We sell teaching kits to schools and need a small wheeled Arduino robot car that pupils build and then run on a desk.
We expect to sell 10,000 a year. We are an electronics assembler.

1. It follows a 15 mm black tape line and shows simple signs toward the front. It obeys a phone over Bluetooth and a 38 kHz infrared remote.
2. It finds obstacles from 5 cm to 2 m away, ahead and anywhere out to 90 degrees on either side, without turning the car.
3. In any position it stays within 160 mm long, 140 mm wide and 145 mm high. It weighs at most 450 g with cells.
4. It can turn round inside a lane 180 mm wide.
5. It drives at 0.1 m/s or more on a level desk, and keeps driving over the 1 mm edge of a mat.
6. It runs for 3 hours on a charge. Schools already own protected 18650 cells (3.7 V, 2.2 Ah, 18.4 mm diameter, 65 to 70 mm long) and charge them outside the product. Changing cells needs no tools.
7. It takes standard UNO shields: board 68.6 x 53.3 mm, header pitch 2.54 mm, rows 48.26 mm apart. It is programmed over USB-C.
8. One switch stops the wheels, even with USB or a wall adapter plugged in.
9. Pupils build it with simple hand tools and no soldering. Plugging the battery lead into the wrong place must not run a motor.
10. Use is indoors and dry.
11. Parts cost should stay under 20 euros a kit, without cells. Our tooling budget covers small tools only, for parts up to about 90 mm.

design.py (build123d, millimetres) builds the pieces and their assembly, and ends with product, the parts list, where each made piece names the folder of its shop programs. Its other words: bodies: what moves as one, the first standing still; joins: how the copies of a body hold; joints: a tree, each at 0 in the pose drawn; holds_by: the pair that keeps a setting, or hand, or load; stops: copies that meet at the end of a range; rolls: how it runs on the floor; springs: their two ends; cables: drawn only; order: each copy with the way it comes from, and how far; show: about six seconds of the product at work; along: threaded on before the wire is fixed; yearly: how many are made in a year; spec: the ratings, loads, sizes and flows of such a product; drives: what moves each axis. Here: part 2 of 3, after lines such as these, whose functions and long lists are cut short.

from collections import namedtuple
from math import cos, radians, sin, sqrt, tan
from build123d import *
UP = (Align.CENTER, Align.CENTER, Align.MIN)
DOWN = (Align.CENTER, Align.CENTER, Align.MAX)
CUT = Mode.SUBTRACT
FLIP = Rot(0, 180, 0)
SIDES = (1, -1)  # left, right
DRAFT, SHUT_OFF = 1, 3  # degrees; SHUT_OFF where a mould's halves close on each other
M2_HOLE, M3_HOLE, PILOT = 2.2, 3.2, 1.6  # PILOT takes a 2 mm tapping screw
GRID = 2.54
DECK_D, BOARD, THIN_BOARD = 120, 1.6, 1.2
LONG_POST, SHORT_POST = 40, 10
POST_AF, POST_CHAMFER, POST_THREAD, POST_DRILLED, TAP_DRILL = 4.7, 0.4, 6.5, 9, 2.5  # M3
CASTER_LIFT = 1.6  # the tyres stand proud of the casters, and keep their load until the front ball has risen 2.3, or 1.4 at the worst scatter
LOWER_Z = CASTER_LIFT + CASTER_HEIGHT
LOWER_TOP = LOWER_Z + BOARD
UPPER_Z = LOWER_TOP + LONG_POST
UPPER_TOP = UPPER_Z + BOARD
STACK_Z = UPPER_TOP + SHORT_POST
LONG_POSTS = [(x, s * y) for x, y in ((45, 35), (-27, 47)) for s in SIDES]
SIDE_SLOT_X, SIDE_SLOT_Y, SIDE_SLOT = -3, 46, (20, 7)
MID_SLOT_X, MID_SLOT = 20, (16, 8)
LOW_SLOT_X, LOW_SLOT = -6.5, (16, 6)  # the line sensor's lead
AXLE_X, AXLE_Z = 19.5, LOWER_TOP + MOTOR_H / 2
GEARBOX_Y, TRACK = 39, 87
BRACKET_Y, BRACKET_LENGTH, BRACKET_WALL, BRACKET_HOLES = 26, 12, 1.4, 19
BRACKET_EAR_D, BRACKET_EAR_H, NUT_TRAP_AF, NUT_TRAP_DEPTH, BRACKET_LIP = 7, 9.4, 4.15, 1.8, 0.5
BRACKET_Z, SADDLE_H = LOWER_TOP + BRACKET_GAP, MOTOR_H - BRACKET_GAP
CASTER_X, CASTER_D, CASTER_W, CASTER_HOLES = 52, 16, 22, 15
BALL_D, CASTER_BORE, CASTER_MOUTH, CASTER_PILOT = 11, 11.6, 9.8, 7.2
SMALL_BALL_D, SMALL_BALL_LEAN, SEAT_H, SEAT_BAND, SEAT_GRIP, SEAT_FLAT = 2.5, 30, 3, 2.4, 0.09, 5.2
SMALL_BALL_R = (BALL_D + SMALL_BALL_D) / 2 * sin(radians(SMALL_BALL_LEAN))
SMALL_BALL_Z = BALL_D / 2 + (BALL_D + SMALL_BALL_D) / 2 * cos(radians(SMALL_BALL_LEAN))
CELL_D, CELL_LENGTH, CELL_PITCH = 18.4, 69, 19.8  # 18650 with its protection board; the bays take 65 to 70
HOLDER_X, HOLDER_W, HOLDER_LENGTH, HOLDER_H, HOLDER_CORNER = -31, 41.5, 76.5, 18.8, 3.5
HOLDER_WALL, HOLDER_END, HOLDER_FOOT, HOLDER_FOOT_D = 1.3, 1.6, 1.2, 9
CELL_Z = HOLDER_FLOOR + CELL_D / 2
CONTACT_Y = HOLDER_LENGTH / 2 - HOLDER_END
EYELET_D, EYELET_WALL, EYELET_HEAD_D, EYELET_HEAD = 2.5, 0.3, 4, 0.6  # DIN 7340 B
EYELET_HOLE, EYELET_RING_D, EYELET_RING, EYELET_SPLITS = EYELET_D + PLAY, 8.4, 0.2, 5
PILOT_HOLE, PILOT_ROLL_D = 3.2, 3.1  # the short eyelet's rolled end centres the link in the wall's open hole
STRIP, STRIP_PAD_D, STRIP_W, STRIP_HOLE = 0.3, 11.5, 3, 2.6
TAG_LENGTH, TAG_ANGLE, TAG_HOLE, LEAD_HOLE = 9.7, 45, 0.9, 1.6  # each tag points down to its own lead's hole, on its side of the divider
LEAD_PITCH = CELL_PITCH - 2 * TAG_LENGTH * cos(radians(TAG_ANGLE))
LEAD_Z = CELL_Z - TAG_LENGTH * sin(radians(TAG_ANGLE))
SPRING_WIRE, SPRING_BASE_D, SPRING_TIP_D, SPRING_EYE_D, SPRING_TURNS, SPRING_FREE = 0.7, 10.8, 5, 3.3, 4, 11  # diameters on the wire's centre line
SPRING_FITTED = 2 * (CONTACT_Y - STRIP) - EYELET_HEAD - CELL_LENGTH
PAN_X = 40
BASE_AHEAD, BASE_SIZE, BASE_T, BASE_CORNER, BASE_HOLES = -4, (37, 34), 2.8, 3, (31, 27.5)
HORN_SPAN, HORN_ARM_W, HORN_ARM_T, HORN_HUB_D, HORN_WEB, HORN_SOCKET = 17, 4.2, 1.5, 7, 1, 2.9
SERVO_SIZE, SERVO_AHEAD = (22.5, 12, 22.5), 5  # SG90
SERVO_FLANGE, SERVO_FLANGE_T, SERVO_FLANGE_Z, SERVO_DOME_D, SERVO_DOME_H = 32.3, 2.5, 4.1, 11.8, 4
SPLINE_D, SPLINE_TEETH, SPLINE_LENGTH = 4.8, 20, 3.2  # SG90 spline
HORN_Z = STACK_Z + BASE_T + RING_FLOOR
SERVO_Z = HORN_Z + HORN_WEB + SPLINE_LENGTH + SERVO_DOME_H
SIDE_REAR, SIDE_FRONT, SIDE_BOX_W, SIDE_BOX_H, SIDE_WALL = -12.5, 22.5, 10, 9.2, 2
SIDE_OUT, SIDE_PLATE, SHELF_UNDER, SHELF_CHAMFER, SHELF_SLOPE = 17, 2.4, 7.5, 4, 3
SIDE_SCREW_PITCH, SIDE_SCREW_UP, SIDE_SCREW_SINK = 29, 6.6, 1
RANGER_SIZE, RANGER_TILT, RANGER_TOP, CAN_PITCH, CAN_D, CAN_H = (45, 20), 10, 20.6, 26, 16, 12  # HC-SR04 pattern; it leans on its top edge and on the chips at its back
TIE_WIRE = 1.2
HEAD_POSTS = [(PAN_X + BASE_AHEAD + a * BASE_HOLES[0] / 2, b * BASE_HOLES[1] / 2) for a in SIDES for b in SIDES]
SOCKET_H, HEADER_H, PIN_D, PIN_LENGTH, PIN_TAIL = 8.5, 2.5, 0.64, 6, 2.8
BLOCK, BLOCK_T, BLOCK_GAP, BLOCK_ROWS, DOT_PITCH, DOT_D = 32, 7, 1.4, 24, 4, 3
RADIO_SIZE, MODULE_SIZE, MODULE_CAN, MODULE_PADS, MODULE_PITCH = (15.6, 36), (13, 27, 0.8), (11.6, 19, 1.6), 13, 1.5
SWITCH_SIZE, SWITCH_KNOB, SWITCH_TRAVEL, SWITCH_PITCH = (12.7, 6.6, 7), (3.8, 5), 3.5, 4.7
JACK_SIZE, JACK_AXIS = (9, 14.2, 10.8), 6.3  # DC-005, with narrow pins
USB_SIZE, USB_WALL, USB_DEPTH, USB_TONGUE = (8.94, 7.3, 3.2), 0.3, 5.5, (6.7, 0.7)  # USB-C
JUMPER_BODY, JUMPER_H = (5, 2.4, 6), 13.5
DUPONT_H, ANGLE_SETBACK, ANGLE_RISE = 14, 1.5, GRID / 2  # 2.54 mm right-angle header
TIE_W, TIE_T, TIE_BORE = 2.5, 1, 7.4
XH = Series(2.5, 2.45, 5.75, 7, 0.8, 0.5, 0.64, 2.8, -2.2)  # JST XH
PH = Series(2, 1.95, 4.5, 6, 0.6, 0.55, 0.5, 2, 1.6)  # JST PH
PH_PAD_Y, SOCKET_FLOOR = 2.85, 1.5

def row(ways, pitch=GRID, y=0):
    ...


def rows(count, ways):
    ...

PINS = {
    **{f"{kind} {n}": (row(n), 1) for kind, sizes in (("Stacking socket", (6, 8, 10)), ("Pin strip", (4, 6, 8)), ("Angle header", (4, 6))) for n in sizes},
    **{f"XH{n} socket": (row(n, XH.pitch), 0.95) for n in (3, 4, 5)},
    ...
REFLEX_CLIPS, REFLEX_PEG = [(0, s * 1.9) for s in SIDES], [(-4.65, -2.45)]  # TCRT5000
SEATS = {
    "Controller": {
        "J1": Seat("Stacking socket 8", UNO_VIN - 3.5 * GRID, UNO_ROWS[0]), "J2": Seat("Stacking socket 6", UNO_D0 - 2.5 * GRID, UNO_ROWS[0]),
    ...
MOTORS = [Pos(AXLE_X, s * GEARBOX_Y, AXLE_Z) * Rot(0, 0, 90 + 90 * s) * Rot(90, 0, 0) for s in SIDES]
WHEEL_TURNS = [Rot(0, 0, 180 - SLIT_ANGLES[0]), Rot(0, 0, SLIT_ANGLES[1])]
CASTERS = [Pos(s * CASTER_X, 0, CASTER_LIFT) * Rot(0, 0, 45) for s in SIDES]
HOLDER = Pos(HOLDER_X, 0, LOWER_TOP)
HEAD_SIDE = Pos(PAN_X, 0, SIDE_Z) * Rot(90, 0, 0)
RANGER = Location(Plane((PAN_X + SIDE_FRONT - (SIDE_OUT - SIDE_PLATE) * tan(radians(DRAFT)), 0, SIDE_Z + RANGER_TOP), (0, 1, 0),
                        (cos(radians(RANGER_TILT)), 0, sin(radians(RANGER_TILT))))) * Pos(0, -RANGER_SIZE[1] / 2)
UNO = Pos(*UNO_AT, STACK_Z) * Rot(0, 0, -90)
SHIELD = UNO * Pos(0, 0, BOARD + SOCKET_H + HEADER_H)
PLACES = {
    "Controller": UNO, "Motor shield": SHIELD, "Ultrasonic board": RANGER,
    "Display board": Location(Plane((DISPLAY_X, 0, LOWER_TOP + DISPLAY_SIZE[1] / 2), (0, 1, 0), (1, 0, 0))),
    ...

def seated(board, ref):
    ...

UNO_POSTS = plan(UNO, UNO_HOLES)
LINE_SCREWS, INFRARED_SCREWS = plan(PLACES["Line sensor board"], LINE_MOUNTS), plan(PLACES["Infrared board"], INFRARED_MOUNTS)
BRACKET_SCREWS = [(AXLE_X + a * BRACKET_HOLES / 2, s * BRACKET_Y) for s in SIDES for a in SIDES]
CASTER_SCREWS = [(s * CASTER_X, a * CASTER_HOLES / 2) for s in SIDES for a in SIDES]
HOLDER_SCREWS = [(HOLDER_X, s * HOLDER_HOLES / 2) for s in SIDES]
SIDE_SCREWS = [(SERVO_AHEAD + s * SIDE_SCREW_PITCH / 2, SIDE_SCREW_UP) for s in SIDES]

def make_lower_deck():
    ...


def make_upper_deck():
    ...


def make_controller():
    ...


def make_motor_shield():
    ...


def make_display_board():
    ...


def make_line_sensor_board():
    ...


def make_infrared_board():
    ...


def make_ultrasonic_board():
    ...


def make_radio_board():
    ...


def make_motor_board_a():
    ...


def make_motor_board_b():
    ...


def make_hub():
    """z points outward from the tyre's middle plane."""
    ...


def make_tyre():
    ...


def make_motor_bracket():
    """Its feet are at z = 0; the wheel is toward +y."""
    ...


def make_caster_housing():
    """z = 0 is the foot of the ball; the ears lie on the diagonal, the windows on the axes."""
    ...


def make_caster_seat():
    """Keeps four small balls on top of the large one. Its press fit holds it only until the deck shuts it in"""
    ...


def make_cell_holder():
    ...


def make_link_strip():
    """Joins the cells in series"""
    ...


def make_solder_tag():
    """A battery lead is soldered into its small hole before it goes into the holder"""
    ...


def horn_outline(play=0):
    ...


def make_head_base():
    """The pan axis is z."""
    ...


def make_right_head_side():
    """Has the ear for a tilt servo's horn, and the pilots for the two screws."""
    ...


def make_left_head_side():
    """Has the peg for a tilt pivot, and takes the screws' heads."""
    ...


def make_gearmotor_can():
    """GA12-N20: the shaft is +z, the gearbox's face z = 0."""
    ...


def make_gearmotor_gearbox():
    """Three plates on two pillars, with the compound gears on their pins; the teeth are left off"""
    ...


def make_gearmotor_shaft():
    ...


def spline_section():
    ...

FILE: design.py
def make_servo_case():
    """SG90, shaft down: z = 0 is the face that carries the gear dome."""
    length, width, height = SERVO_SIZE
    with BuildPart() as case:
        with BuildSketch():
            with Locations((SERVO_AHEAD, 0)):
                RectangleRounded(length, width, 0.8)
        extrude(amount=height)
        chamfer(case.edges().group_by(Axis.Z)[-1], 0.5)
        with BuildSketch(Plane.XY.offset(height - 4.3)):  # seam of the bottom cover
            with Locations((SERVO_AHEAD, 0)):
                Rectangle(length, width)
                RectangleRounded(length - 0.4, width - 0.4, 0.6, mode=CUT)
        extrude(amount=0.25, mode=CUT)
        with Locations((SERVO_AHEAD, 0, height)):
            with GridLocations(length - 3.6, width - 3.6, 2, 2):
                Cylinder(1.1, 0.8, align=DOWN, mode=CUT)
        with BuildSketch(Plane.XY.offset(SERVO_FLANGE_Z)):
            with Locations((SERVO_AHEAD, 0)):
                RectangleRounded(SERVO_FLANGE, width, 0.8)
                with Locations(row(2, 27.8)):
                    Circle(1, mode=CUT)
                with Locations(row(2, SERVO_FLANGE - 1)):
                    Rectangle(3, 1.1, mode=CUT)
        extrude(amount=SERVO_FLANGE_T)
        Cylinder(SERVO_DOME_D / 2, SERVO_DOME_H, align=DOWN)
        with Locations((SERVO_DOME_D / 2, 0)):
            Cylinder(2.7, SERVO_DOME_H, align=DOWN)
        Cylinder(SPLINE_D / 2 + 0.03, SERVO_DOME_H, align=DOWN, mode=CUT)
        Cylinder(4.9, SERVO_DOME_H - 1, align=DOWN, mode=CUT)  # the output gear's room
        Cylinder(0.75, 8, align=UP, mode=CUT)
    return case.part


def make_servo_output():
    spline = spline_section()
    with BuildPart() as output:
        Cylinder(0.7, 7.9, align=UP)  # the potentiometer's spindle
        Cylinder(0.7, 0.05, align=DOWN)
        with Locations((0, 0, -0.05)):
            Cylinder(4.7, SERVO_DOME_H - 1.1, align=DOWN)
            Cylinder(SPLINE_D / 2, SERVO_DOME_H - 0.05, align=DOWN)
        with BuildSketch(Plane.XY.offset(-SERVO_DOME_H)):
            add(spline)
        extrude(amount=-SPLINE_LENGTH)
        with Locations((0, 0, -SERVO_DOME_H - SPLINE_LENGTH)):
            Cylinder(PILOT / 2, 6.3, align=UP, mode=CUT)
    return output.part


def make_servo_horn():
    cross, spline = horn_outline(), spline_section()
    with BuildPart() as horn:
        with BuildSketch():
            add(cross)
            for radius in (5.2, 7.2):
                with PolarLocations(radius, 4):
                    Circle(0.5, mode=CUT)
        extrude(amount=HORN_ARM_T)
        Cylinder(HORN_HUB_D / 2, HORN_WEB + HORN_SOCKET, align=UP)
        with BuildSketch(Plane.XY.offset(HORN_WEB)):
            add(spline)
        extrude(amount=HORN_SOCKET, mode=CUT)
        Cylinder(M2_HOLE / 2, HORN_WEB, align=UP, mode=CUT)
    return horn.part


# ================================================================ bought: parts on the boards; z = 0 is the board's face
def leads(points, diameter, top=0):
    """Leads that pass through the board; square and flat ones are drawn round"""
    with BuildPart() as part:
        with Locations([(x, y, -PIN_TAIL) for x, y in points]):
            Cylinder(diameter / 2, PIN_TAIL + top, align=UP)
    return part.part


def make_socket_strip(ways):
    tails = leads(row(ways), PIN_D)
    with BuildPart() as strip:
        Box(ways * GRID, 2.5, SOCKET_H, align=UP)
        with Locations([(x, y, SOCKET_H) for x, y in row(ways)]):
            Cylinder(PIN_D / 2, PIN_LENGTH + 0.5, align=DOWN, mode=CUT)
            Cone(PIN_D / 2, 0.8, 0.6, align=DOWN, mode=CUT)
        add(tails)
    return strip.part


def make_pin_header(points):
    pins = leads(points, PIN_D, HEADER_H + PIN_LENGTH)
    with BuildPart() as header:
        with BuildSketch() as body:
            Rectangle(*[max(axis) - min(axis) + GRID for axis in zip(*points)])
            chamfer(body.vertices(), 0.4)
        extrude(amount=HEADER_H)
        add(pins)
    return header.part


def bent_pins(points, diameter, rise, reach):
    """Pins that rise from the board and turn toward reach in y."""
    with BuildPart() as pins:
        for x, y in points:
            with BuildLine() as path:
                FilletPolyline((x, y, -PIN_TAIL), (x, y, rise), (x, reach, rise), radius=0.6)
            with BuildSketch(Plane((x, y, -PIN_TAIL))):
                Circle(diameter / 2)
            sweep(path=path.line)
    return pins.part


def make_angle_header(ways):
    pins = bent_pins(row(ways), PIN_D, ANGLE_RISE, ANGLE_SETBACK + HEADER_H + PIN_LENGTH)
    with BuildPart() as header:
        with Locations((0, ANGLE_SETBACK + HEADER_H / 2)):
            Box(ways * GRID, HEADER_H, GRID, align=UP)
        add(pins)
    return header.part


def jst_shell(series, ways):
    """Open toward +z, with two key slots in the wall toward +y."""
    span = (ways - 1) * series.pitch
    with BuildPart() as shell:
        with Locations((0, -series.offset)):
            Box(span + 2 * series.end, series.depth, series.height, align=UP)
        with Locations((0, -series.offset, SOCKET_FLOOR)):
            Box(span + 2 * (series.end - series.wall), series.depth - 2 * series.wall, series.height, align=UP, mode=CUT)
        with Locations([(x, series.depth / 2 - series.offset, series.height) for x, _ in row(2, span)]):
            Box(1.2, 2 * series.wall + 0.2, series.height / 2, align=DOWN, mode=CUT)
    return shell.part


def side_entry(series):
    return Pos(0, series.back, series.depth / 2 + series.offset) * Rot(90, 0, 0)


def make_top_socket(ways):
    shell, pins = jst_shell(XH, ways), leads(row(ways, XH.pitch), XH.pin, XH.height - 0.7)
    with BuildPart() as socket:
        add(shell)
        add(pins)
    return socket.part


def make_side_socket(series, ways):
    shell, rise, tip = side_entry(series) * jst_shell(series, ways), series.depth / 2 + series.offset, series.back - series.height + 0.7
    pins = bent_pins(row(ways, series.pitch, 0 if series is XH else PH_PAD_Y - 0.4), series.pin, rise, tip)
    with BuildPart() as socket:
        add(pins)
        if series is PH:  # surface mounted: the pins end in feet
            split(bisect_by=Plane.XY)
            with Locations(row(ways, PH.pitch, PH_PAD_Y + 0.4)):
                Box(0.7, 2.4, 0.25, align=UP)
            with Locations(row(2, (ways - 1) * PH.pitch + 2 * PH.end + 0.9, -2.9)):
                Box(1.1, 2.8, 3, align=UP)
        add(shell)
    return socket.part


def make_plug(series, ways):
    """Drawn as it sits in its socket's shell."""
    span, top = (ways - 1) * series.pitch, series.height + series.proud
    with BuildPart() as plug:
        with Locations((0, -series.offset, SOCKET_FLOOR)):
            Box(span + 2 * (series.end - series.wall) - 0.1, series.depth - 2 * series.wall - 0.1, top - SOCKET_FLOOR, align=UP)
        with Locations((0, -series.offset, top)):
            Box(span + 2 * series.end - 0.2, series.depth - 2 * series.wall + 0.4, 0.8, align=DOWN)
        with Locations([(x, series.depth / 2 - series.offset - series.wall, top) for x, _ in row(2, span)]):
            Box(0.9, 1.1, top - series.height / 2 - 0.2, align=DOWN)
        with Locations(row(ways, series.pitch)):
            Cylinder(series.pin / 2, series.height - 0.4, align=UP, mode=CUT)
        with Locations([(x, y, top) for x, y in row(ways, series.pitch)]):
            Box(series.pitch - 0.5, 1.5, 1.5, align=DOWN, mode=CUT)
    return plug.part


def make_dupont_plug(ways):
    with BuildPart() as plug:
        Box(ways * GRID, 2.5, DUPONT_H, align=UP)
        with Locations(row(ways)):
            Cylinder(PIN_D / 2, PIN_LENGTH + 0.5, align=UP, mode=CUT)
        with Locations([(x, y, DUPONT_H) for x, y in row(ways)]):
            Box(1.7, 1.7, 1.5, align=DOWN, mode=CUT)
        with Locations([(x, 1.25, 6) for x, _ in row(ways)]):
            Box(1.5, 0.6, 3.5, mode=CUT)
    return plug.part


def make_jumper():
    with BuildPart() as jumper:
        Box(*JUMPER_BODY, align=UP)
        chamfer(jumper.edges().group_by(Axis.Z)[-1].filter_by(Axis.X), 0.6)
        Box(JUMPER_BODY[0] - 0.6, 0.8, JUMPER_H, align=UP)
        with Locations([(0, 0, JUMPER_H - 0.3 - k) for k in range(5)]):
            Box(JUMPER_BODY[0] - 0.6, 1.3, 0.5)
        with Locations(row(2)):
            Cylinder(PIN_D / 2, PIN_LENGTH + 0.2, align=UP, mode=CUT)
    return jumper.part


def make_power_jack():
    """Takes a 5.5 x 2.1 plug from -y."""
    width, length, height = JACK_SIZE
    tails = leads(PINS["Power jack"][0], 1.2, 3)
    with BuildPart() as jack:
        with BuildSketch(Plane.XZ.offset(length / 2)):
            Rectangle(width, JACK_AXIS, align=(Align.CENTER, Align.MIN))
            with Locations((0, JACK_AXIS)):
                Circle(width / 2 - 0.4)
        extrude(amount=-length)
        with Locations((0, 1.7 - length / 2)):
            Box(width, 3.4, height, align=UP)
        with BuildSketch(Plane.XZ.offset(length / 2)):
            with Locations((0, JACK_AXIS)):
                Circle(3.15)
                Circle(1, mode=CUT)
        extrude(amount=-9.5, mode=CUT)
        add(tails)
    return jack.part


def make_usb_socket():
    """USB-C, open toward -y; the shell's four legs are soldered into the board."""
    width, length, height = USB_SIZE
    legs = leads(PINS["USB socket"][0], 0.6, 1)
    with BuildPart() as socket:
        with BuildSketch(Plane.XZ.offset(length / 2)):
            with Locations((0, height / 2)):
                RectangleRounded(width, height, 1.2)
        extrude(amount=-length)
        add(legs)
        with BuildSketch(Plane.XZ.offset(length / 2)):
            with Locations((0, height / 2)):
                RectangleRounded(width - 2 * USB_WALL, height - 2 * USB_WALL, 1.2 - USB_WALL)
                Rectangle(*USB_TONGUE, mode=CUT)
        extrude(amount=-USB_DEPTH, mode=CUT)
    return socket.part


def make_power_switch():
    tails = leads(PINS["Power switch"][0], 1.1)
    with BuildPart() as switch:
        Box(*SWITCH_SIZE, align=UP)
        with Locations((0, 0, SWITCH_SIZE[2])):
            Box(SWITCH_KNOB[0] + SWITCH_TRAVEL, SWITCH_KNOB[0] + 0.1, 3, align=DOWN, mode=CUT)
        with Locations((0, 0, SWITCH_SIZE[2] - 2)):
            Box(SWITCH_KNOB[0] + SWITCH_TRAVEL, SWITCH_KNOB[0] + 1.1, 1, align=DOWN, mode=CUT)
        add(tails)
    return switch.part


def make_switch_knob():
    with BuildPart() as knob:
        Box(SWITCH_KNOB[0], SWITCH_KNOB[0], SWITCH_KNOB[1] + 3, align=UP)
        fillet(knob.edges().group_by(Axis.Z)[-1], 0.4)
        Box(SWITCH_KNOB[0], SWITCH_KNOB[0] + 1, 0.95, align=UP)
    return knob.part


def make_transducer():
    tails = leads(PINS["Transducer"][0], 0.8)
    with BuildPart() as can:
        Cylinder(CAN_D / 2, CAN_H, align=UP)
        fillet(can.edges().sort_by(Axis.Z)[-1], 0.5)
        with Locations((0, 0, CAN_H)):
            Cylinder(CAN_D / 2 - 1.7, 5, align=DOWN, mode=CUT)
        with Locations((0, 0, CAN_H - 5)):
            Cone(1, 3.5, 1.8, align=UP)
        add(tails)
    return can.part


def make_transducer_mesh():
    with BuildPart() as mesh:
        with BuildSketch(Plane.XY.offset(CAN_H - 2.5)):
            Circle(CAN_D / 2 - 1.7)
            with Locations([(x, y) for x, _ in row(7, 1.5) for y, _ in row(7, 1.5) if x * x + y * y < 26]):
                Rectangle(1, 1, mode=CUT)
        extrude(amount=0.3)
    return mesh.part


def make_led_matrix():
    pins = leads(PINS["LED matrix"][0], 0.5, BLOCK_GAP)
    with BuildPart() as block:
        with Locations((0, 0, BLOCK_GAP)):
            Box(BLOCK, BLOCK, BLOCK_T - 0.3, align=UP)
        with Locations((0, 0, BLOCK_GAP + BLOCK_T)):
            with GridLocations(DOT_PITCH, DOT_PITCH, 8, 8):
                Cylinder(DOT_D / 2, 0.3, align=DOWN)
        add(pins)
    return block.part


def make_matrix_mask():
    """The black face that keeps the dots apart."""
    with BuildPart() as mask:
        with BuildSketch(Plane.XY.offset(BLOCK_GAP + BLOCK_T)):
            Rectangle(BLOCK, BLOCK)
            with GridLocations(DOT_PITCH, DOT_PITCH, 8, 8):
                Circle(DOT_D / 2, mode=CUT)
        extrude(amount=-0.3)
    return mask.part


def make_reflex_sensor():
    """TCRT5000: two clips and a peg seat it square on the board. The clips' barbs are left off"""
    tails = leads(PINS["Reflex sensor"][0], 0.6)
    with BuildPart() as sensor:
        with BuildSketch() as body:
            Rectangle(10.2, 5.8)
            chamfer(body.vertices().group_by(Axis.X)[-1], 1.6)
        extrude(amount=4.8)
        with Locations(REFLEX_CLIPS):
            Box(1.5, 1.5, PIN_TAIL, align=DOWN)
        with Locations(REFLEX_PEG):
            Cylinder(0.4, 1, align=DOWN)
        Box(1, 5.8, 7, align=UP)
        with Locations([(x, y, 4.8) for x, y in row(2, 4.6)]):
            Cylinder(1.5, 2, align=UP)
        fillet(sensor.edges().filter_by(GeomType.CIRCLE).group_by(Axis.Z)[-1], 1.2)
        add(tails)
    return sensor.part


def make_infrared_receiver():
    """VS1838B in its metal shield; it looks toward -y."""
    tails = leads(PINS["Infrared receiver"][0], 0.5, 0.8)
    with BuildPart() as receiver:
        with Locations((0, -0.8, 0.8)):
            Box(6.6, 4.6, 7.4, align=UP)
        with BuildSketch(Plane.XZ.offset(3.1)):
            with Locations((0, 4.8)):
                Circle(2.5)
                for angle in (45, -45):
                    Rectangle(6, 0.5, rotation=angle, mode=CUT)
        extrude(amount=-1.2, mode=CUT)
        add(tails)
    return receiver.part


def make_radio_module():
    """DX-BT24: castellated edges, and a meander antenna at the top."""
    width, length, thick = MODULE_SIZE
    meander = [(-5 + 1.4 * (k // 2), length / 2 - (1 if k % 4 in (0, 3) else 4)) for k in range(16)]
    with BuildPart() as module:
        with BuildSketch():
            Rectangle(width, length)
            with Locations(PINS["Radio module"][0]):
                Circle(0.35, mode=CUT)
        extrude(amount=thick)
        with BuildSketch(Plane.XY.offset(thick)):
            for a, b in zip(meander, meander[1:]):
                with Locations(((a[0] + b[0]) / 2, (a[1] + b[1]) / 2)):
                    Rectangle(abs(a[0] - b[0]) + 0.5, abs(a[1] - b[1]) + 0.5)
        extrude(amount=0.1)
    return module.part


def make_radio_can():
    with BuildPart() as can:
        with Locations((0, -3.2, MODULE_SIZE[2])):
            Box(*MODULE_CAN, align=UP)
        fillet(can.edges().group_by(Axis.Z)[-1], 0.3)
    return can.part


# ================================================================ bought: cells, balls, fasteners and ties
def make_cell():
    with BuildPart() as cell:
        Cylinder(CELL_D / 2, CELL_LENGTH - 1.2, align=UP)
        fillet(cell.edges().filter_by(GeomType.CIRCLE), 0.5)
        Cylinder(3.3, CELL_LENGTH, align=UP)
    return cell.part


def make_ball(diameter):
    with BuildPart() as ball:
        Sphere(diameter / 2)
    return ball.part


def standoff(length):
    corner = POST_AF / 2 / cos(radians(30))
    with BuildPart() as post:
        Cylinder(corner + 0.05, length, align=UP)
        chamfer(post.edges().filter_by(GeomType.CIRCLE), POST_CHAMFER + 0.05)
        with BuildSketch():
            RegularPolygon(corner, 6)
        extrude(amount=length, mode=Mode.INTERSECT)
        if length < 2 * POST_DRILLED:
            Cylinder(1.5, length, align=UP, mode=CUT)
        else:
            for end in (Plane.XZ, Plane((0, 0, length), (1, 0, 0), (0, 1, 0))):
                with BuildSketch(end):
                    Polygon((0, 0), (1.5, 0), (1.5, POST_THREAD), (TAP_DRILL / 2, POST_THREAD), (TAP_DRILL / 2, POST_DRILLED),
                            (0, POST_DRILLED + TAP_DRILL / 2 / tan(radians(59))), align=None)
                revolve(axis=Axis.Z, mode=CUT)
    return post.part


def make_long_standoff():
    return standoff(LONG_POST)


def make_short_standoff():
    return standoff(SHORT_POST)


def make_pan_screw(diameter, length, head_d, head_h, tip):
    with BuildPart() as screw:
        with BuildSketch(Plane.XZ):
            with BuildLine():
                rim = Polyline((0.28 * head_d, head_h), (0, head_h), (0, -length), (tip[0] / 2, -length), (diameter / 2, tip[1] - length), (diameter / 2, 0), (head_d / 2, 0), (head_d / 2, 0.45 * head_h))
                RadiusArc(rim @ 1, rim @ 0, -0.8 * head_h)
            make_face()
        revolve(axis=Axis.Z)
        for plane in (Plane.XZ, Plane.YZ):
            with BuildSketch(plane):
                Polygon((-0.26 * head_d, head_h), (-0.08 * head_d, 0.25 * head_h), (0.08 * head_d, 0.25 * head_h), (0.26 * head_d, head_h), align=None)
            extrude(amount=0.06 * head_d, both=True, mode=CUT)
    return screw.part


def make_countersunk_screw():
    with BuildPart() as screw:
        with BuildSketch(Plane.XZ):
            Polygon((0, 0), (0, -8), (1.2, -8), (1.5, -7.7), (1.5, -1.86), (3.36, 0), align=None)
        revolve(axis=Axis.Z)
        with BuildSketch():
            RegularPolygon(1, 6, major_radius=False)
        extrude(amount=-1.3, mode=CUT)
    return screw.part


def make_nut(diameter, across_flats, height):
    with BuildPart() as nut:
        Cylinder(0.6 * across_flats, height, align=UP)
        chamfer(nut.edges().filter_by(GeomType.CIRCLE), 0.1 * across_flats)
        with BuildSketch():
            RegularPolygon(across_flats / 2, 6, major_radius=False)
            Circle(diameter / 2, mode=CUT)
        extrude(amount=height, mode=Mode.INTERSECT)
    return nut.part


def make_eyelet(front, behind, roll_d=EYELET_HEAD_D):
    """As set, with its head on what lies in front of z = 0 and its rolled end under what lies behind. The rolled end splits."""
    bore, shank, head = EYELET_D / 2 - EYELET_WALL, EYELET_D / 2, EYELET_HEAD_D / 2
    with BuildPart() as eyelet:
        with BuildSketch(Plane.XZ) as section:
            Polygon((bore, -behind - EYELET_HEAD), (roll_d / 2, -behind - EYELET_HEAD), (roll_d / 2, -behind), (shank, -behind), (shank, front), (head, front),
                    (head, front + EYELET_HEAD), (bore, front + EYELET_HEAD), align=None)
            fillet(section.vertices().group_by(Axis.Y)[0] + section.vertices().group_by(Axis.Y)[-1], 0.25)
        revolve(axis=Axis.Z)
        with Locations((0, 0, -behind)):
            with PolarLocations(head, EYELET_SPLITS):
                Box(0.8, 0.25, EYELET_HEAD, align=DOWN, mode=CUT)
    return eyelet.part


def make_cell_spring():
    """As fitted. The base coil winds in to an eye, which an eyelet clinches"""
    eye, base, tip, rise = SPRING_EYE_D / 2, SPRING_BASE_D / 2, SPRING_TIP_D / 2, SPRING_FITTED - SPRING_WIRE
    over_eye, step = 1.1 * SPRING_WIRE, (base - tip) / SPRING_TURNS
    # turns, radius and rise along the wire
    stations = [(-1.25, eye, 0), (-0.5, eye, 0), (0, base, 0), (0.25, base - step / 4, 0), (0.75, base - 3 * step / 4, over_eye), (SPRING_TURNS - 0.25, tip + step / 4, rise), (SPRING_TURNS, tip, rise)]
    points = []
    for start, end in zip(stations, stations[1:]):
        count = round(12 * (end[0] - start[0]))
        points += [[a + (b - a) * k / count for a, b in zip(start, end)] for k in range(count)]
    with BuildPart() as spring:
        with BuildLine() as path:
            Spline([(r * cos(radians(360 * turn)), r * sin(radians(360 * turn)), SPRING_WIRE / 2 + z) for turn, r, z in (*points, stations[-1])])
        with BuildSketch(path.line ^ 0):
            Circle(SPRING_WIRE / 2)
        sweep(path=path.line)
    return spring.part


def make_sensor_tie(side):
    """Round a transducer's foot, over the board, and through the head side's window. It counts from the board's rear face."""
    lie, hug, rim = BOARD + TIE_WIRE / 2, (CAN_D + TIE_WIRE) / 2 + 0.2, (RANGER_SIZE[1] + TIE_WIRE) / 2 + 0.2
    front = [(9, -rim, lie), *[(CAN_PITCH / 2 - hug * cos(radians(a)), hug * sin(radians(a)), lie) for a in (-48, -24, 0, 24, 48)], (8.2, rim, lie), (8.6, rim, -1.5)]
    on_side = [(15, 15.5, SIDE_OUT - SIDE_PLATE - 1), (15.4, 14.4, SIDE_OUT + TIE_WIRE / 2), (16.6, 11.2, SIDE_OUT + TIE_WIRE / 2), (20.8, 5.5, 13)]
    behind = [(RANGER.inverse() * HEAD_SIDE * Pos(x, y, -z)).position for x, y, z in on_side]
    points = [(side * x, y, z) for x, y, z in (*front, *behind, (9.4, -rim, -1))]
    with BuildPart() as tie:
        with BuildLine() as path:
            FilletPolyline(*points, radius=1, close=True)
        for edge in path.edges():
            with BuildSketch(edge ^ 0):
                Circle(TIE_WIRE / 2)
            sweep(path=edge)
    return tie.part


def make_cable_tie(bore):
    with BuildPart() as tie:
        Cylinder(bore / 2 + TIE_T, TIE_W)
        with Locations((bore / 2 + 2.2, 0)):
            Box(3.6, 4.4, 4.4)
        fillet(tie.edges().group_by(Axis.X)[-1], 0.6)
        Cylinder(bore / 2, 6, mode=CUT)
        with Locations((bore / 2 + 4, 0)):
            Box(2, 1.2, TIE_W, mode=CUT)
    return tie.part


# ================================================================ where the large parts and the plugs sit
FITTED = [(board, ref, seat.piece) for board, seats in SEATS.items() for ref, seat in seats.items()]
JUMPERS = [[seated("Motor shield", f"J{10 + k}") * Pos(0, y, HEADER_H) for k in range(4)] for y, _ in row(2)]  # red, blue
SERVO_ROW = row(4)[2][0]  # D10

# Each lead's end: its plug, and the socket that takes it.
PLUGS = {
    "battery": ("PH3 plug", "Motor shield", "J5"),
    "motor A": ("PH2 plug", "Motor board A", "J1"), "bridge A": ("PH2 plug", "Motor shield", "J6"),
    "motor B": ("PH2 plug", "Motor board B", "J1"), "bridge B": ("PH2 plug", "Motor shield", "J9"),
    "line sensor": ("PH5 plug", "Line sensor board", "J1"), "line input": ("XH5 plug", "Motor shield", "J17"),
    "infrared": ("XH3 plug", "Infrared board", "J1"), "infrared input": ("XH3 plug", "Motor shield", "J14"),
    "ultrasonic": ("XH4 plug", "Ultrasonic board", "J1"), "ultrasonic input": ("XH4 plug", "Motor shield", "J18"),
    "display": ("Display plug", "Display board", "J1"), "display bus": ("XH4 plug", "Motor shield", "J19"),
    "servo": ("Servo plug", "Motor shield", "J21"),
}


def fitted(piece):
    return [seated(board, ref) for board, ref, name in FITTED if name == piece]


def part_name(board, ref):
    piece = SEATS[board][ref].piece
    return f"{piece}-{[entry[:2] for entry in FITTED if entry[2] == piece].index((board, ref)) + 1}"


def plug_name(end):
    piece = PLUGS[end][0]
    return f"{piece}-{[key for key, plug in PLUGS.items() if plug[0] == piece].index(end) + 1}"


def plug_place(end):
    piece, board, ref = PLUGS[end]
    if piece == "Servo plug":
        return seated(board, ref) * Pos(0, SERVO_ROW, HEADER_H)
    if piece == "Display plug":
        return seated(board, ref) * Pos(0, ANGLE_SETBACK + HEADER_H, ANGLE_RISE) * Rot(-90, 0, 0)
    return seated(board, ref) * (side_entry(XH if piece[0] == "X" else PH) if "side" in SEATS[board][ref].piece else Pos())


def plugged(piece):
    return [plug_place(end) for end, plug in PLUGS.items() if plug[0] == piece]


def contact(x, end, lean=DRAFT):
    """On an end wall's inner face, looking at the cell; x is 1, -1 or, between the cells, 0, and end is 1 or -1."""
    return HOLDER * Pos(x * CELL_PITCH / 2, end * CONTACT_Y, CELL_Z) * Rot((90 - lean) * end, 0, 0)


def over(points, z):
    return [Pos(x, y, z) for x, y in points]


def under(points, z):
    return [Pos(x, y, z) * FLIP for x, y in points]


# ================================================================ leads
WIRE_D, POWER_WIRE_D = 1.2, 1.3  # 26 and 24 AWG; the motors' leads are 160 long, and are drawn without their spare length
COLOURS = {"k": "black plastic", "r": "#d8261c plastic", "w": "white plastic", "b": "#6b3423 plastic", "o": "#f59a23 plastic", "y": "#f2d21b plastic"}
TOP_TIE = Plane((10, 7, 108.5), (0.3, 0, 1), (-1, -2, 0.3))
SIDE_TIE = Plane((12.5, 35.5, 92), (1, 1, 0), (0, 0, 1))
LOW_TIE = Plane((-6, -11, 37), (-0.4, -1, 0), (0, 0, 1))
TOP_TIE_BORE = 6.2


def mouth(end, body="frame"):
    """Where the wires leave a plug, and which way."""
    piece, place = PLUGS[end][0], plug_place(end)
    series = {"XH": XH, "PH": PH}.get(piece[:2])
    ways = int(piece[2]) if series else {"Servo plug": 3, "Display plug": 4}[piece]
    top = series.height + series.proud if series else DUPONT_H
    return body, [(place * Pos(x, y, top - 0.5)).position for x, y in row(ways, series.pitch if series else GRID)], place.z_axis.direction


def tied(tie, layer, way=1):
    """A ribbon's place in a tie's bundle."""
    return "frame", tie.origin + tie.y_dir * layer * (WIRE_D - 0.05), tie.x_dir, tie.z_dir * way


def slack_loop(down, up, radius, drop):
    """Down through the side tie, round, and up through it again: what the head's swing draws on."""
    middle = SIDE_TIE.origin + SIDE_TIE.y_dir * (down + up) / 2 * WIRE_D - SIDE_TIE.z_dir * drop
    turn = [(SIDE_TIE.y_dir, -SIDE_TIE.z_dir), (-SIDE_TIE.z_dir, -SIDE_TIE.y_dir), (-SIDE_TIE.y_dir, SIDE_TIE.z_dir)]
    return [tied(SIDE_TIE, down, -1), *[("frame", middle + out * radius, SIDE_TIE.x_dir, heading) for out, heading in turn], tied(SIDE_TIE, up)]


def ribbon(colours, start, stations, end, d=WIRE_D, root=()):
    """Wires side by side from mouth to mouth. A station is a point of the frame, or (body, point), or (body, point, across, heading). root: where they lie behind the first mouth."""
    stations = [("frame", s) if not isinstance(s[0], str) else s for s in stations]
    spine = [sum(start[1], Vector()) / len(colours), *[Vector(s[1]) for s in stations], sum(end[1], Vector()) / len(colours)]
    across, cuts = start[1][-1] - start[1][0], [*root, start]
    for before, here, after, station in zip(spine, spine[1:], spine[2:], stations):
        heading = Vector(station[3]) if station[3:] else (here - before).normalized() + (after - here).normalized()
        heading, wish = heading.normalized(), Vector(station[2]) if station[2:] else across
        wish = (wish - heading * wish.dot(heading)).normalized()
        across = wish if wish.dot(across) >= 0 else -wish
        cuts.append((station[0], [here + across * x for x, _ in row(len(colours), d)], heading))
    cuts.append((end[0], end[1], -end[2]))
    return [{"d": d, "finish": COLOURS[colour], "through": [[body, [round(v, 2) for v in points[k]], [round(v, 2) for v in heading]] for body, points, heading in cuts]}
            for k, colour in enumerate(colours)]


def pinned(end, *numbers):
    """The ways of a plug that a lead's wires go into, in the wires' order."""
    return end[0], [end[1][number - 1] for number in numbers], end[2]


ALONG_X, ALONG_Y = (1, 0, 0), (0, 1, 0)
SERVO_EXIT = ("head", [Vector(PAN_X + SERVO_AHEAD - SERVO_SIZE[0] / 2, y, SERVO_Z + SERVO_SIZE[2] - 3) for y, _ in row(3, WIRE_D)], Vector(-0.6, 0, 0.8))
BATTERY_TAGS, BATTERY_HOLES = [("frame", [Vector(HOLDER_X + x, y, LOWER_TOP + z) for x, z in row(2, LEAD_PITCH, LEAD_Z)], Vector(0, 1, 0)) for y in (CONTACT_Y - STRIP, HOLDER_LENGTH / 2)]


def left_slot(x):
    return "frame", (x, SIDE_SLOT_Y, UPPER_Z + BOARD / 2), ALONG_X, (0, 1, 1.2)

CABLES = [
    *ribbon("rk", BATTERY_HOLES, [("frame", (-31.5, 43, 27.5), ALONG_X, (0, 0, 1)), (-27, 42, 35), (-19, 40.5, 40), (-12, 39.5, 48), left_slot(-8), (-14, 55, 68), (-27, 55, 81), (-37, 44, 86)], pinned(mouth("battery"), 1, 3), POWER_WIRE_D, [BATTERY_TAGS]),
    *ribbon("rk", mouth("motor A"), [(4, 12, 30), (1, 24, 40), (-2, 37, 50), left_slot(-3), (-8, 57, 68), (-16, 57, 81), (-24, 45, 86)], mouth("bridge A"), POWER_WIRE_D),
    *ribbon("rk", mouth("motor B"), [(2, -6, 30), (1, 8, 37), (3, 24, 45), (3, 38, 51), left_slot(2), (-1, 58, 68), (-3, 60, 83), (-1, 51, 91), (1, 42, 87)], mouth("bridge B"), POWER_WIRE_D),
    *ribbon("krwby", mouth("line sensor"), [("frame", (LOW_SLOT_X, 0, LOWER_Z + 1), ALONG_Y, (0, 0, 1)), (-7, -4.5, 26), tied(LOW_TIE, 0.5), (2, -7, 46.5), (15.5, -2, 52),
                                           ("frame", (MID_SLOT_X, 0, UPPER_Z + 1), ALONG_Y, (0, 0.4, 1)), (16.5, 9, 64), (14, 22, 67.5), (12.5, 32, 78), tied(SIDE_TIE, -0.5), (16, 29, 102.5), (16, 18, 105.5),
                                           tied(TOP_TIE, -0.5), (0.5, -7, 107), (-3, -18, 102)], mouth("line input")),
    *ribbon("kbwr", mouth("display"), [(41, -18, 24.5), (30, -21.5, 31), (14, -20, 31), (1, -15, 28), tied(LOW_TIE, -0.5), (-5, -18, 46), (-2, -35, 50),
                                      ("frame", (-1, -SIDE_SLOT_Y, UPPER_Z + 1), ALONG_X, (-0.3, -0.4, 1)), ("frame", (-10, -46, 66), ALONG_X), ("frame", (-18, -42, 80), ALONG_X), (-22, -38.5, 95), (-21, -30, 103)], mouth("display bus")),
    *ribbon("krw", mouth("infrared"), [("frame", (-2.5, 39, 69), ALONG_Y, (0, 0.1, 1)), ("frame", (2, 40, 77), ALONG_Y), (7.5, 40.5, 81), tied(SIDE_TIE, 2.5), (11, 30, 103.5), (13.5, 18, 107), tied(TOP_TIE, -1.5), (3, 0, 106), (-1.5, 3, 99)], mouth("infrared input")),
    *ribbon("kbwr", pinned(mouth("ultrasonic", "head"), 4, 3, 2, 1), [("head", (59.5, 0.5, 118.5), ALONG_Y, (-1, 0.15, 0)), ("head", (43, 11, 115.5), (0, 1, 1.5)), ("head", (31, 20, 110), (0, 1, 1)), (16, 33, 101), *slack_loop(0.5, -1.5, 5.5, 11),
                                                           (14, 29, 104), (15, 18, 109), tied(TOP_TIE, 0.5), (-1, -6, 108), ("frame", (-13, -11, 104), (0, -1, 0.3))], pinned(mouth("ultrasonic input"), 1, 3, 4, 2)),
    *ribbon("orb", SERVO_EXIT, [("head", (32, -1, 108)), ("head", (40.5, -5, 118), ALONG_X), ("head", (38.5, -3, 125.5)), (29, 8, 123.5), (19, 22, 113), (14, 33, 103.5), *slack_loop(1.5, -2.5, 6.7, 11),
                                (11.5, 29, 106), (15, 17.5, 113.5), tied(TOP_TIE, 1.5), (0, -9, 113), (-9.5, -22, 111), (-16.5, -30, 108)], mouth("servo")),
]


if __name__ == "__main__":
    m3_screw, m2_screw = make_pan_screw(3, 6, 5.6, 2.4, (2.3, 0.36)), make_pan_screw(2, 12, 4, 1.6, (1.5, 0.24))
    short_tapper, long_tapper = (make_pan_screw(2, length, 3.8, 1.66, (0.4, 1.6)) for length in (8, 16))
    m3_nut, m2_nut, csk_screw = make_nut(3, 5.5, 2.4), make_nut(2, 4, 1.6), make_countersunk_screw()
    long_post, short_post, bracket, hub, tyre = make_long_standoff(), make_short_standoff(), make_motor_bracket(), make_hub(), make_tyre()
    can, gearbox, shaft = make_gearmotor_can(), make_gearmotor_gearbox(), make_gearmotor_shaft()
    housing, seat, ball, small_ball = make_caster_housing(), make_caster_seat(), make_ball(BALL_D), make_ball(SMALL_BALL_D)
    cell, spring, tag, eyelet = make_cell(), make_cell_spring(), make_solder_tag(), make_eyelet(STRIP, HOLDER_END - EYELET_RING)
    jumper, transducer, mesh, reflex, tie = make_jumper(), make_transducer(), make_transducer_mesh(), make_reflex_sensor(), make_cable_tie(TOP_TIE_BORE)
    strips, pin_strips = {n: make_socket_strip(n) for n in (4, 6, 8, 10)}, {n: make_pin_header(row(n)) for n in (4, 6, 8)}
    sockets, plugs = {n: make_top_socket(n) for n in (3, 4, 5)}, {n: make_plug(XH, n) for n in (3, 4, 5)}
    ph2_socket, ph2_plug, jumper_header = make_side_socket(PH, 2), make_plug(PH, 2), make_pin_header(rows(2, 2))
    wheels = [motor * turn for motor, turn in zip(MOTORS, WHEEL_TURNS)]

    assembly = Compound(children=[
        Pos(0, 0, LOWER_Z) * make_lower_deck(),  # Lower deck-1
        Pos(0, 0, UPPER_Z) * make_upper_deck(),  # Upper deck-1
        *[place * long_post for place in over(LONG_POSTS, LOWER_TOP)],  # Long standoff
        *[place * short_post for place in over(HEAD_POSTS + UNO_POSTS, UPPER_TOP)],  # Short standoff
        *[place * m3_screw for place in under(LONG_POSTS, LOWER_Z) + over(LONG_POSTS, UPPER_TOP) + under(HEAD_POSTS + UNO_POSTS, UPPER_Z) + over(HEAD_POSTS, STACK_Z + BASE_T)
          + over(UNO_POSTS, STACK_Z + BOARD) + under(LINE_SCREWS, LOWER_Z - BOARD) + over(INFRARED_SCREWS, UPPER_TOP + BOARD)],  # M3 screw
        *[place * m3_nut for place in over(LINE_SCREWS, LOWER_TOP) + under(INFRARED_SCREWS, UPPER_Z) + under(HOLDER_SCREWS, LOWER_Z)],  # M3 nut

        *[place * can for place in MOTORS],  # Gearmotor can
        *[place * gearbox for place in MOTORS],  # Gearmotor gearbox
        *[place * shaft for place in wheels],  # Gearmotor shaft
        *[Pos(AXLE_X, s * BRACKET_Y, BRACKET_Z) * Rot(0, 0, 90 - 90 * s) * bracket for s in SIDES],  # Motor bracket
        *[place * m2_screw for place in under(BRACKET_SCREWS, LOWER_Z)],  # M2 screw
        *[place * Rot(0, 0, 30) * m2_nut for place in over(BRACKET_SCREWS, BRACKET_Z + BRACKET_EAR_H - NUT_TRAP_DEPTH)],  # M2 nut
        *[place * Pos(0, 0, TRACK / 2 - GEARBOX_Y) * hub for place in wheels],  # Hub
        *[Pos(AXLE_X, s * TRACK / 2, AXLE_Z) * Rot(90, 0, 0) * tyre for s in SIDES],  # Tyre

        *[place * housing for place in CASTERS],  # Caster housing
        *[place * Rot(0, 0, 45) * seat for place in CASTERS],  # Caster seat
        *[place * Pos(0, 0, BALL_D / 2) * ball for place in CASTERS],  # Caster ball
        *[place * Rot(0, 0, 90 * k) * Pos(SMALL_BALL_R, 0, SMALL_BALL_Z) * small_ball for place in CASTERS for k in range(4)],  # Small ball
        *[place * short_tapper for place in over(CASTER_SCREWS, LOWER_TOP) + under([(PAN_X, 0)], STACK_Z + BASE_T)],  # Tapping screw

        HOLDER * make_cell_holder(),  # Cell holder-1
        *[place * csk_screw for place in over(HOLDER_SCREWS, LOWER_TOP + HOLDER_FOOT + HOLDER_WALL)],  # Countersunk screw
        contact(0, -1) * make_link_strip(),  # Link strip-1
        *[contact(x, 1) * Rot(0, 0, -90 - x * (90 - TAG_ANGLE)) * tag for x in (-1, 1)],  # Solder tag
        *[contact(x, -x) * eyelet for x in (-1, 1)],  # Eyelet
        contact(1, 1) * make_eyelet(STRIP + SPRING_WIRE, HOLDER_END - EYELET_RING),  # Long eyelet-1
        contact(-1, -1) * make_eyelet(STRIP + SPRING_WIRE, 0, PILOT_ROLL_D),  # Short eyelet-1
        *[contact(x, x) * Pos(0, 0, STRIP) * spring for x in (-1, 1)],  # Cell spring
        *[contact(x, x, 0) * Pos(0, 0, STRIP + SPRING_FITTED) * cell for x in (-1, 1)],  # Cell

        Pos(PAN_X, 0, STACK_Z) * make_head_base(),  # Head base-1
        Pos(PAN_X, 0, HORN_Z) * make_servo_horn(),  # Servo horn-1
        Pos(PAN_X, 0, SERVO_Z) * make_servo_output(),  # Servo output-1
        Pos(PAN_X, 0, SERVO_Z) * make_servo_case(),  # Servo case-1
        HEAD_SIDE * make_right_head_side(),  # Right head side-1
        HEAD_SIDE * make_left_head_side(),  # Left head side-1
        *[HEAD_SIDE * Pos(x, y, SIDE_SCREW_SINK - SIDE_BOX_W) * FLIP * long_tapper for x, y in SIDE_SCREWS],  # Long tapping screw
        RANGER * make_ultrasonic_board(),  # Ultrasonic board-1
        *[place * transducer for place in fitted("Transducer")],  # Transducer
        *[place * mesh for place in fitted("Transducer")],  # Transducer mesh
        RANGER * make_sensor_tie(1),  # Left sensor tie-1
        RANGER * make_sensor_tie(-1),  # Right sensor tie-1

        UNO * make_controller(),  # Controller-1
        *[place * strips[6] for place in fitted("Stacking socket 6")],  # Stacking socket 6
        *[place * strips[8] for place in fitted("Stacking socket 8")],  # Stacking socket 8
        *[place * strips[10] for place in fitted("Stacking socket 10")],  # Stacking socket 10
        seated("Controller", "J5") * make_pin_header(rows(3, 2)),  # Programming header-1
        seated("Controller", "J6") * make_power_jack(),  # Power jack-1
        seated("Controller", "J7") * make_usb_socket(),  # USB socket-1

        SHIELD * make_motor_shield(),  # Motor shield-1
        *[place * pin_strips[4] for place in fitted("Pin strip 4")],  # Pin strip 4
        *[place * pin_strips[6] for place in fitted("Pin strip 6")],  # Pin strip 6
        *[place * pin_strips[8] for place in fitted("Pin strip 8")],  # Pin strip 8
        *[place * ph2_socket for place in fitted("PH2 side socket")],  # PH2 side socket
        seated("Motor shield", "J5") * make_side_socket(PH, 3),  # PH3 side socket-1
        *[place * sockets[3] for place in fitted("XH3 socket")],  # XH3 socket
        *[place * sockets[4] for place in fitted("XH4 socket")],  # XH4 socket
        *[place * sockets[5] for place in fitted("XH5 socket")],  # XH5 socket
        *[place * jumper_header for place in fitted("Jumper header")],  # Jumper header
        *[place * jumper for place in JUMPERS[0]],  # Red jumper
        *[place * jumper for place in JUMPERS[1]],  # Blue jumper
        seated("Motor shield", "J20") * strips[4],  # Radio socket-1
        seated("Motor shield", "J21") * make_pin_header(rows(4, 3)),  # Servo header-1
        seated("Motor shield", "SW1") * make_power_switch(),  # Power switch-1
        seated("Motor shield", "SW1") * Pos(-SWITCH_TRAVEL / 2, 0, SWITCH_SIZE[2] - 3) * make_switch_knob(),  # Switch knob-1

        PLACES["Radio board"] * make_radio_board(),  # Radio board-1
        seated("Radio board", "A1") * make_radio_module(),  # Radio module-1
        seated("Radio board", "A1") * make_radio_can(),  # Radio can-1
        seated("Radio board", "J1") * make_angle_header(6),  # Angle header 6-1
        PLACES["Display board"] * make_display_board(),  # Display board-1
        seated("Display board", "DS1") * make_led_matrix(),  # LED matrix-1
        seated("Display board", "DS1") * make_matrix_mask(),  # Matrix mask-1
        seated("Display board", "J1") * make_angle_header(4),  # Angle header 4-1
        PLACES["Line sensor board"] * make_line_sensor_board(),  # Line sensor board-1
        *[place * reflex for place in fitted("Reflex sensor")],  # Reflex sensor
        seated("Line sensor board", "J1") * make_side_socket(PH, 5),  # PH5 side socket-1
        PLACES["Infrared board"] * make_infrared_board(),  # Infrared board-1
        seated("Infrared board", "U1") * make_infrared_receiver(),  # Infrared receiver-1
        seated("Infrared board", "J1") * make_side_socket(XH, 3),  # XH3 side socket-1
        seated("Ultrasonic board", "J1") * make_side_socket(XH, 4),  # XH4 side socket-1
        PLACES["Motor board A"] * make_motor_board_a(),  # Motor board A-1
        PLACES["Motor board B"] * make_motor_board_b(),  # Motor board B-1

        *[place * ph2_plug for place in plugged("PH2 plug")],  # PH2 plug
        plug_place("battery") * make_plug(PH, 3),  # PH3 plug-1
        plug_place("line sensor") * make_plug(PH, 5),  # PH5 plug-1
        *[place * plugs[3] for place in plugged("XH3 plug")],  # XH3 plug
        *[place * plugs[4] for place in plugged("XH4 plug")],  # XH4 plug
        *[place * plugs[5] for place in plugged("XH5 plug")],  # XH5 plug
        plug_place("display") * make_dupont_plug(4),  # Display plug-1
        plug_place("servo") * make_dupont_plug(3),  # Servo plug-1
        *[Location(plane) * tie for plane in (TOP_TIE, LOW_TIE)],  # Cable tie
        Location(SIDE_TIE) * make_cable_tie(TIE_BORE),  # Wide cable tie-1
    ])


# ================================================================ product
def copies(piece, first, last=None):
    return [f"{piece}-{k}" for k in range(first, (last or first) + 1)]


def put(names, way=None, travel=20, **more):
    step = {"put": [names] if isinstance(names, str) else names, **more}
    return {**step, "from": [round(v, 4) for v in way], "travel": travel} if way else step


def made(folder, material, finish, **more):
    return {"folder": folder, "material": material, "finish": finish, **more}


def bought(name, finish, material, grams, **more):
    return {"bought": name, "finish": finish, "material": material, "grams": grams, **more}


def tapped(start, end):
    return {"male": False, "d": 3, "pitch": 0.5, "from": [0, 0, start], "to": [0, 0, end]}


INNER_PARTS = {"Transducer": "Transducer mesh", "LED matrix": "Matrix mask", "Radio module": "Radio can", "Power switch": "Switch knob"}


def populate(board, *then):
    """A board and its large parts, built aside."""
    steps = [put(f"{board}-1")]
    for ref, seat in SEATS[board].items():
        name = part_name(board, ref)
        unit = [name] + ([name.replace(seat.piece, INNER_PARTS[seat.piece])] if seat.piece in INNER_PARTS else [])
        steps.append(put(unit, seated(board, ref).z_axis.direction))
    return {"group": board, "steps": steps + list(then)}


def plug_in(end):
    return put(plug_name(end), plug_place(end).z_axis.direction, 6.5)


ABOVE, BELOW, LEFT, RIGHT = (0, 0, 1), (0, 0, -1), (0, 1, 0), (0, -1, 0)
GEARMOTOR = "N20 gear motor 6 V 0.6 A stall, 200:1, 63 rpm at 5 V, 3 mm D-shaft"  # ratio and current are estimates
SERVO = "SG90 hobby servo 5 V 0.7 A stall, 180 degrees, 0.18 N m, with potentiometer"
SWITCH = "SS-12D06 slide switch 30 V 3 A"
TRANSDUCER = "TCT40-16 ultrasonic transducer 40 kHz"
MATRIX = "1088BS LED matrix 8 x 8, red, 32 mm"
RADIO = "DX-BT24 Bluetooth LE module 3.3 V"
RED_BOARD, BLUE_BOARD, BLACK_BOARD = "#c4202a paint", "#14568f paint", "#141414 paint"
BLACK, WHITE, CREAM, YELLOW = "#1e1e20 plastic", "#f2f2ee plastic", "#efe4cc plastic", "#ecd23c plastic"

product = {
    "name": "Two-deck desktop robot car",
    "yearly": 10000,
    "pieces": {
        "Lower deck": made("lower_deck", "FR4", BLACK_BOARD),
        "Upper deck": made("upper_deck", "FR4", BLACK_BOARD),
        "Motor bracket": made("motor_bracket", "ABS", WHITE),
        "Hub": made("hub", "ABS", "#f7dc3a plastic"),
        "Tyre": made("tyre", "rubber NR", "black rubber"),
        "Caster housing": made("caster_housing", "acetal (POM)", WHITE),
        "Caster seat": made("caster_seat", "acetal (POM)", "light grey plastic"),
        "Cell holder": made("cell_holder", "ABS", BLACK),
        "Link strip": made("link_strip", "brass C260", "nickel"),
        "Solder tag": made("solder_tag", "brass C260", "nickel"),
        "Head base": made("head_base", "ABS", BLACK),
        "Right head side": made("right_head_side", "ABS", BLACK),
        "Left head side": made("left_head_side", "ABS", BLACK),
        "Controller": made("controller", "FR4", RED_BOARD),
        "Motor shield": made("motor_shield", "FR4", RED_BOARD),
        "Line sensor board": made("line_sensor_board", "FR4", RED_BOARD),
        "Infrared board": made("infrared_board", "FR4", RED_BOARD),
        "Display board": made("display_board", "FR4", BLACK_BOARD),
        "Ultrasonic board": made("ultrasonic_board", "FR4", BLUE_BOARD),
        "Radio board": made("radio_board", "FR4", BLUE_BOARD),
        "Motor board A": made("motor_board_a", "FR4", BLACK_BOARD),
        "Motor board B": made("motor_board_b", "FR4", BLACK_BOARD),

        "M3 screw": {"bought": "ISO7045 M3x6", "finish": "nickel"},
        "M2 screw": {"bought": "ISO7045 M2x12", "finish": "nickel"},
        "Countersunk screw": {"bought": "ISO10642 M3x8", "finish": "nickel"},
        "Tapping screw": {"bought": "TAPPING 2x8", "finish": "nickel"},
        "Long tapping screw": {"bought": "TAPPING 2x16", "finish": "nickel"},
        "Long standoff": bought("brass hexagon standoff M3 x 40, female both ends", "brass", "brass C360", 5.5, threads=[tapped(0, POST_THREAD), tapped(LONG_POST, LONG_POST - POST_THREAD)]),
        "Short standoff": bought("brass hexagon standoff M3 x 10, tapped through", "brass", "brass C360", 1.1, threads=[tapped(0, SHORT_POST)]),
        "M3 nut": {"bought": "ISO4032 M3", "finish": "nickel"},
        "M2 nut": {"bought": "ISO4032 M2", "finish": "nickel"},
        "Caster ball": {"bought": "BALL 11", "material": "stainless steel 304"},
        "Small ball": {"bought": "BALL 2.5", "material": "stainless steel 304"},
        "Eyelet": bought("DIN 7340 B tubular rivet 2.5 x 0.3 x 3.5", "brass", "brass C260", 0.12, set=True),
        "Long eyelet": bought("DIN 7340 B tubular rivet 2.5 x 0.3 x 4", "brass", "brass C260", 0.13, set=True),
        "Short eyelet": bought("DIN 7340 B tubular rivet 2.5 x 0.3 x 2, blackened", "blackened steel", "brass C260", 0.08, set=True),
        "Cell spring": bought(f"conical 18650 contact spring with rivet eye, nickel-plated wire {SPRING_WIRE}, free length {SPRING_FREE}, solid 1.4, 1.45 N/mm", "nickel", "spring steel", 0.35),
        "Cell": bought("18650 lithium-ion cell 3.7 V 2.2 Ah, protected", "#1479dc plastic", "steel", 43),

        "Gearmotor can": bought(GEARMOTOR, "zinc steel", "steel", 5.6),
        "Gearmotor gearbox": bought(GEARMOTOR, "brass", "brass", 3.2),
        "Gearmotor shaft": bought(GEARMOTOR, "steel", "steel", 0.9),
        "Servo case": bought(SERVO, "#1b46c2 plastic", "PC", 8.6),
        "Servo output": bought(SERVO, WHITE, "acetal (POM)", 0.4),
        "Servo horn": bought("SG90 cross horn, 20 teeth", WHITE, "PA6", 0.3),  # drawn with its arms already snipped to suit the base
        "Transducer": bought(TRANSDUCER, "aluminium", "aluminium", 1.9),
        "Transducer mesh": bought(TRANSDUCER, "dark grey plastic", "PA6", 0.1),
        "LED matrix": bought(MATRIX, WHITE, "PC", 7),
        "Matrix mask": bought(MATRIX, BLACK, "PC", 0.2),
        "Radio module": bought(RADIO, "#1f9461 paint", "FR4", 0.7),
        "Radio can": bought(RADIO, "nickel", "steel", 0.5),
        "Reflex sensor": bought("TCRT5000 reflective infrared sensor", BLACK, "PC", 0.3),
        "Infrared receiver": bought("VS1838B infrared receiver 38 kHz 5 V", "nickel", "steel", 0.4),
        "Power switch": bought(SWITCH, BLACK, "PA6", 1.2),
        "Switch knob": bought(SWITCH, BLACK, "PA6", 0.1),
        "Power jack": bought("DC-005 power jack 5.5 x 2.1", YELLOW, "PBT-GF30", 1.3),
        "USB socket": bought("USB-C socket with four shell legs, 5 V 3 A", "nickel", "steel", 0.5),

        **{f"Stacking socket {n}": bought(f"socket strip 1 x {n}, 2.54 mm", YELLOW, "PBT-GF30", 0.07 * n) for n in (6, 8, 10)},
        **{f"Pin strip {n}": bought(f"pin header 1 x {n}, 2.54 mm", BLACK, "PBT-GF30", 0.05 * n) for n in (4, 6, 8)},
        **{f"Angle header {n}": bought(f"right-angle pin header 1 x {n}, 2.54 mm", BLACK, "PBT-GF30", 0.06 * n) for n in (4, 6)},
        "Radio socket": bought("socket strip 1 x 4, 2.54 mm", BLACK, "PBT-GF30", 0.3),
        "Programming header": bought("pin header 2 x 3, 2.54 mm", YELLOW, "PBT-GF30", 0.3),
        "Jumper header": bought("pin header 2 x 2, 2.54 mm", BLACK, "PBT-GF30", 0.2),
        "Servo header": bought("pin header 3 x 4, 2.54 mm", BLACK, "PBT-GF30", 0.6),
        "Red jumper": bought("long-handled jumper 2.54 mm 3 A", "#d8322c plastic", "PBT-GF30", 0.15),
        "Blue jumper": bought("long-handled jumper 2.54 mm 3 A, blue", "#2f62c8 plastic", "PBT-GF30", 0.15),
        **{f"XH{n} socket": bought(f"JST B{n}B-XH-A socket 3 A", WHITE, "PA6", 0.1 * n) for n in (3, 4, 5)},
        "XH3 side socket": bought("JST S3B-XH-A socket 3 A", WHITE, "PA6", 0.3),
        "XH4 side socket": bought("XH-4AW right-angle socket 3 A, for JST XH plugs", WHITE, "PA6", 0.4),
        **{f"PH{n} side socket": bought(f"JST S{n}B-PH-SM4 socket 2 A", CREAM, "PA6", 0.1 * n) for n in (2, 3, 5)},
        **{f"XH{n} plug": bought(f"JST XHP-{n} plug 3 A", WHITE, "PA6", 0.1 * n) for n in (3, 4, 5)},
        **{f"PH{n} plug": bought(f"JST PHR-{n} plug 2 A", WHITE, "PA6", 0.06 * n) for n in (2, 3, 5)},
        "Display plug": bought("crimp plug 1 x 4, 2.54 mm", BLACK, "PBT-GF30", 0.5),
        "Servo plug": bought("servo plug 1 x 3, 2.54 mm", BLACK, "PBT-GF30", 0.4),
        "Left sensor tie": bought("covered wire tie 1.2 x 100", BLACK, "PVC", 0.2, flexible=True),
        "Right sensor tie": bought("covered wire tie 1.2 x 100, black", BLACK, "PVC", 0.2, flexible=True),
        "Cable tie": bought("cable tie 3 x 100", BLACK, "PA6", 0.2),
        "Wide cable tie": bought("cable tie 3 x 100, black", BLACK, "PA6", 0.2),
    },
    "bodies": {
        "frame": [],
        "left wheel": ["Gearmotor shaft-1", "Hub-1", "Tyre-1"],
        "right wheel": ["Gearmotor shaft-2", "Hub-2", "Tyre-2"],
        "head": ["Servo case-1", "Right head side-1", "Left head side-1", *copies("Long tapping screw", 1, 2), "Ultrasonic board-1", *copies("Transducer", 1, 2),
                 *copies("Transducer mesh", 1, 2), "XH4 side socket-1", plug_name("ultrasonic"), "Left sensor tie-1", "Right sensor tie-1"],
        "front ball": ["Caster ball-1"],
        "rear ball": ["Caster ball-2"],
        "switch": ["Switch knob-1"],
    },
    "joins": [
        *[[part_name(board, ref), f"{board}-1", "solder"] for board, ref, _ in FITTED],
        *[[plug_name(end), part_name(board, ref), "press"] for end, (_, board, ref) in PLUGS.items()],
        *[[part_name("Motor shield", ref), part_name("Controller", ref), "press"] for ref in ("J1", "J2", "J3", "J4")],
        *[[f"{colour} jumper-{k}", f"Jumper header-{k}", "press"] for colour in ("Red", "Blue") for k in range(1, 5)],
        ["Angle header 6-1", "Radio socket-1", "press"],
        ["Motor board A-1", "Gearmotor can-1", "solder"], ["Motor board B-1", "Gearmotor can-2", "solder"],
        *[[f"{a}-{k}", f"{b}-{k}", "press"] for a, b in (("Hub", "Gearmotor shaft"), ("Tyre", "Hub"), ("Caster seat", "Caster housing")) for k in (1, 2)],  # the tyres are stretched on
        *[[f"{side} head side-1", "Servo case-1", "clamp"] for side in ("Left", "Right")],
        *[[eyelet, "Cell holder-1", "stake"] for eyelet in (*copies("Eyelet", 1, 2), "Long eyelet-1")], ["Short eyelet-1", "Link strip-1", "stake"],
        *[[cell, "Cell holder-1", "snap"] for cell in copies("Cell", 1, 2)],  # under the lips; each is also gripped end to end by its spring
        ["Display board-1", "Lower deck-1", "press"],
        *[[f"{side} sensor tie-1", held, "tie"] for side in ("Left", "Right") for held in ("Ultrasonic board-1", f"{side} head side-1")],
    ],
    "joints": [
        *[{"name": f"{side} wheel", "type": "hinge", "on": "frame", "moves": f"{side} wheel", "at": [AXLE_X, s * GEARBOX_Y, AXLE_Z], "axis": [0, 1, 0]} for side, s in zip(("left", "right"), SIDES)],
        {"name": "pan", "type": "hinge", "on": "frame", "moves": "head", "at": [PAN_X, 0, SERVO_Z - SERVO_DOME_H / 2], "axis": [0, 0, 1], "range": [-90, 90]},
        *[{"name": f"{end} caster", "type": "ball", "on": "frame", "moves": f"{end} ball", "at": [s * CASTER_X, 0, CASTER_LIFT + BALL_D / 2], "axis": [0, 0, 1]} for end, s in zip(("front", "rear"), SIDES)],
        {"name": "power", "type": "slide", "on": "frame", "moves": "switch", "at": list((seated("Motor shield", "SW1") * Pos(0, 0, SWITCH_SIZE[2])).position), "axis": [0, -1, 0],
         "range": [0, SWITCH_TRAVEL], "holds_by": ["Switch knob-1", "Power switch-1"]},  # by the switch's own detent
    ],
    "stops": [{"joint": "power", "at": at, "between": ["Switch knob-1", "Power switch-1"]} for at in (0, SWITCH_TRAVEL)],
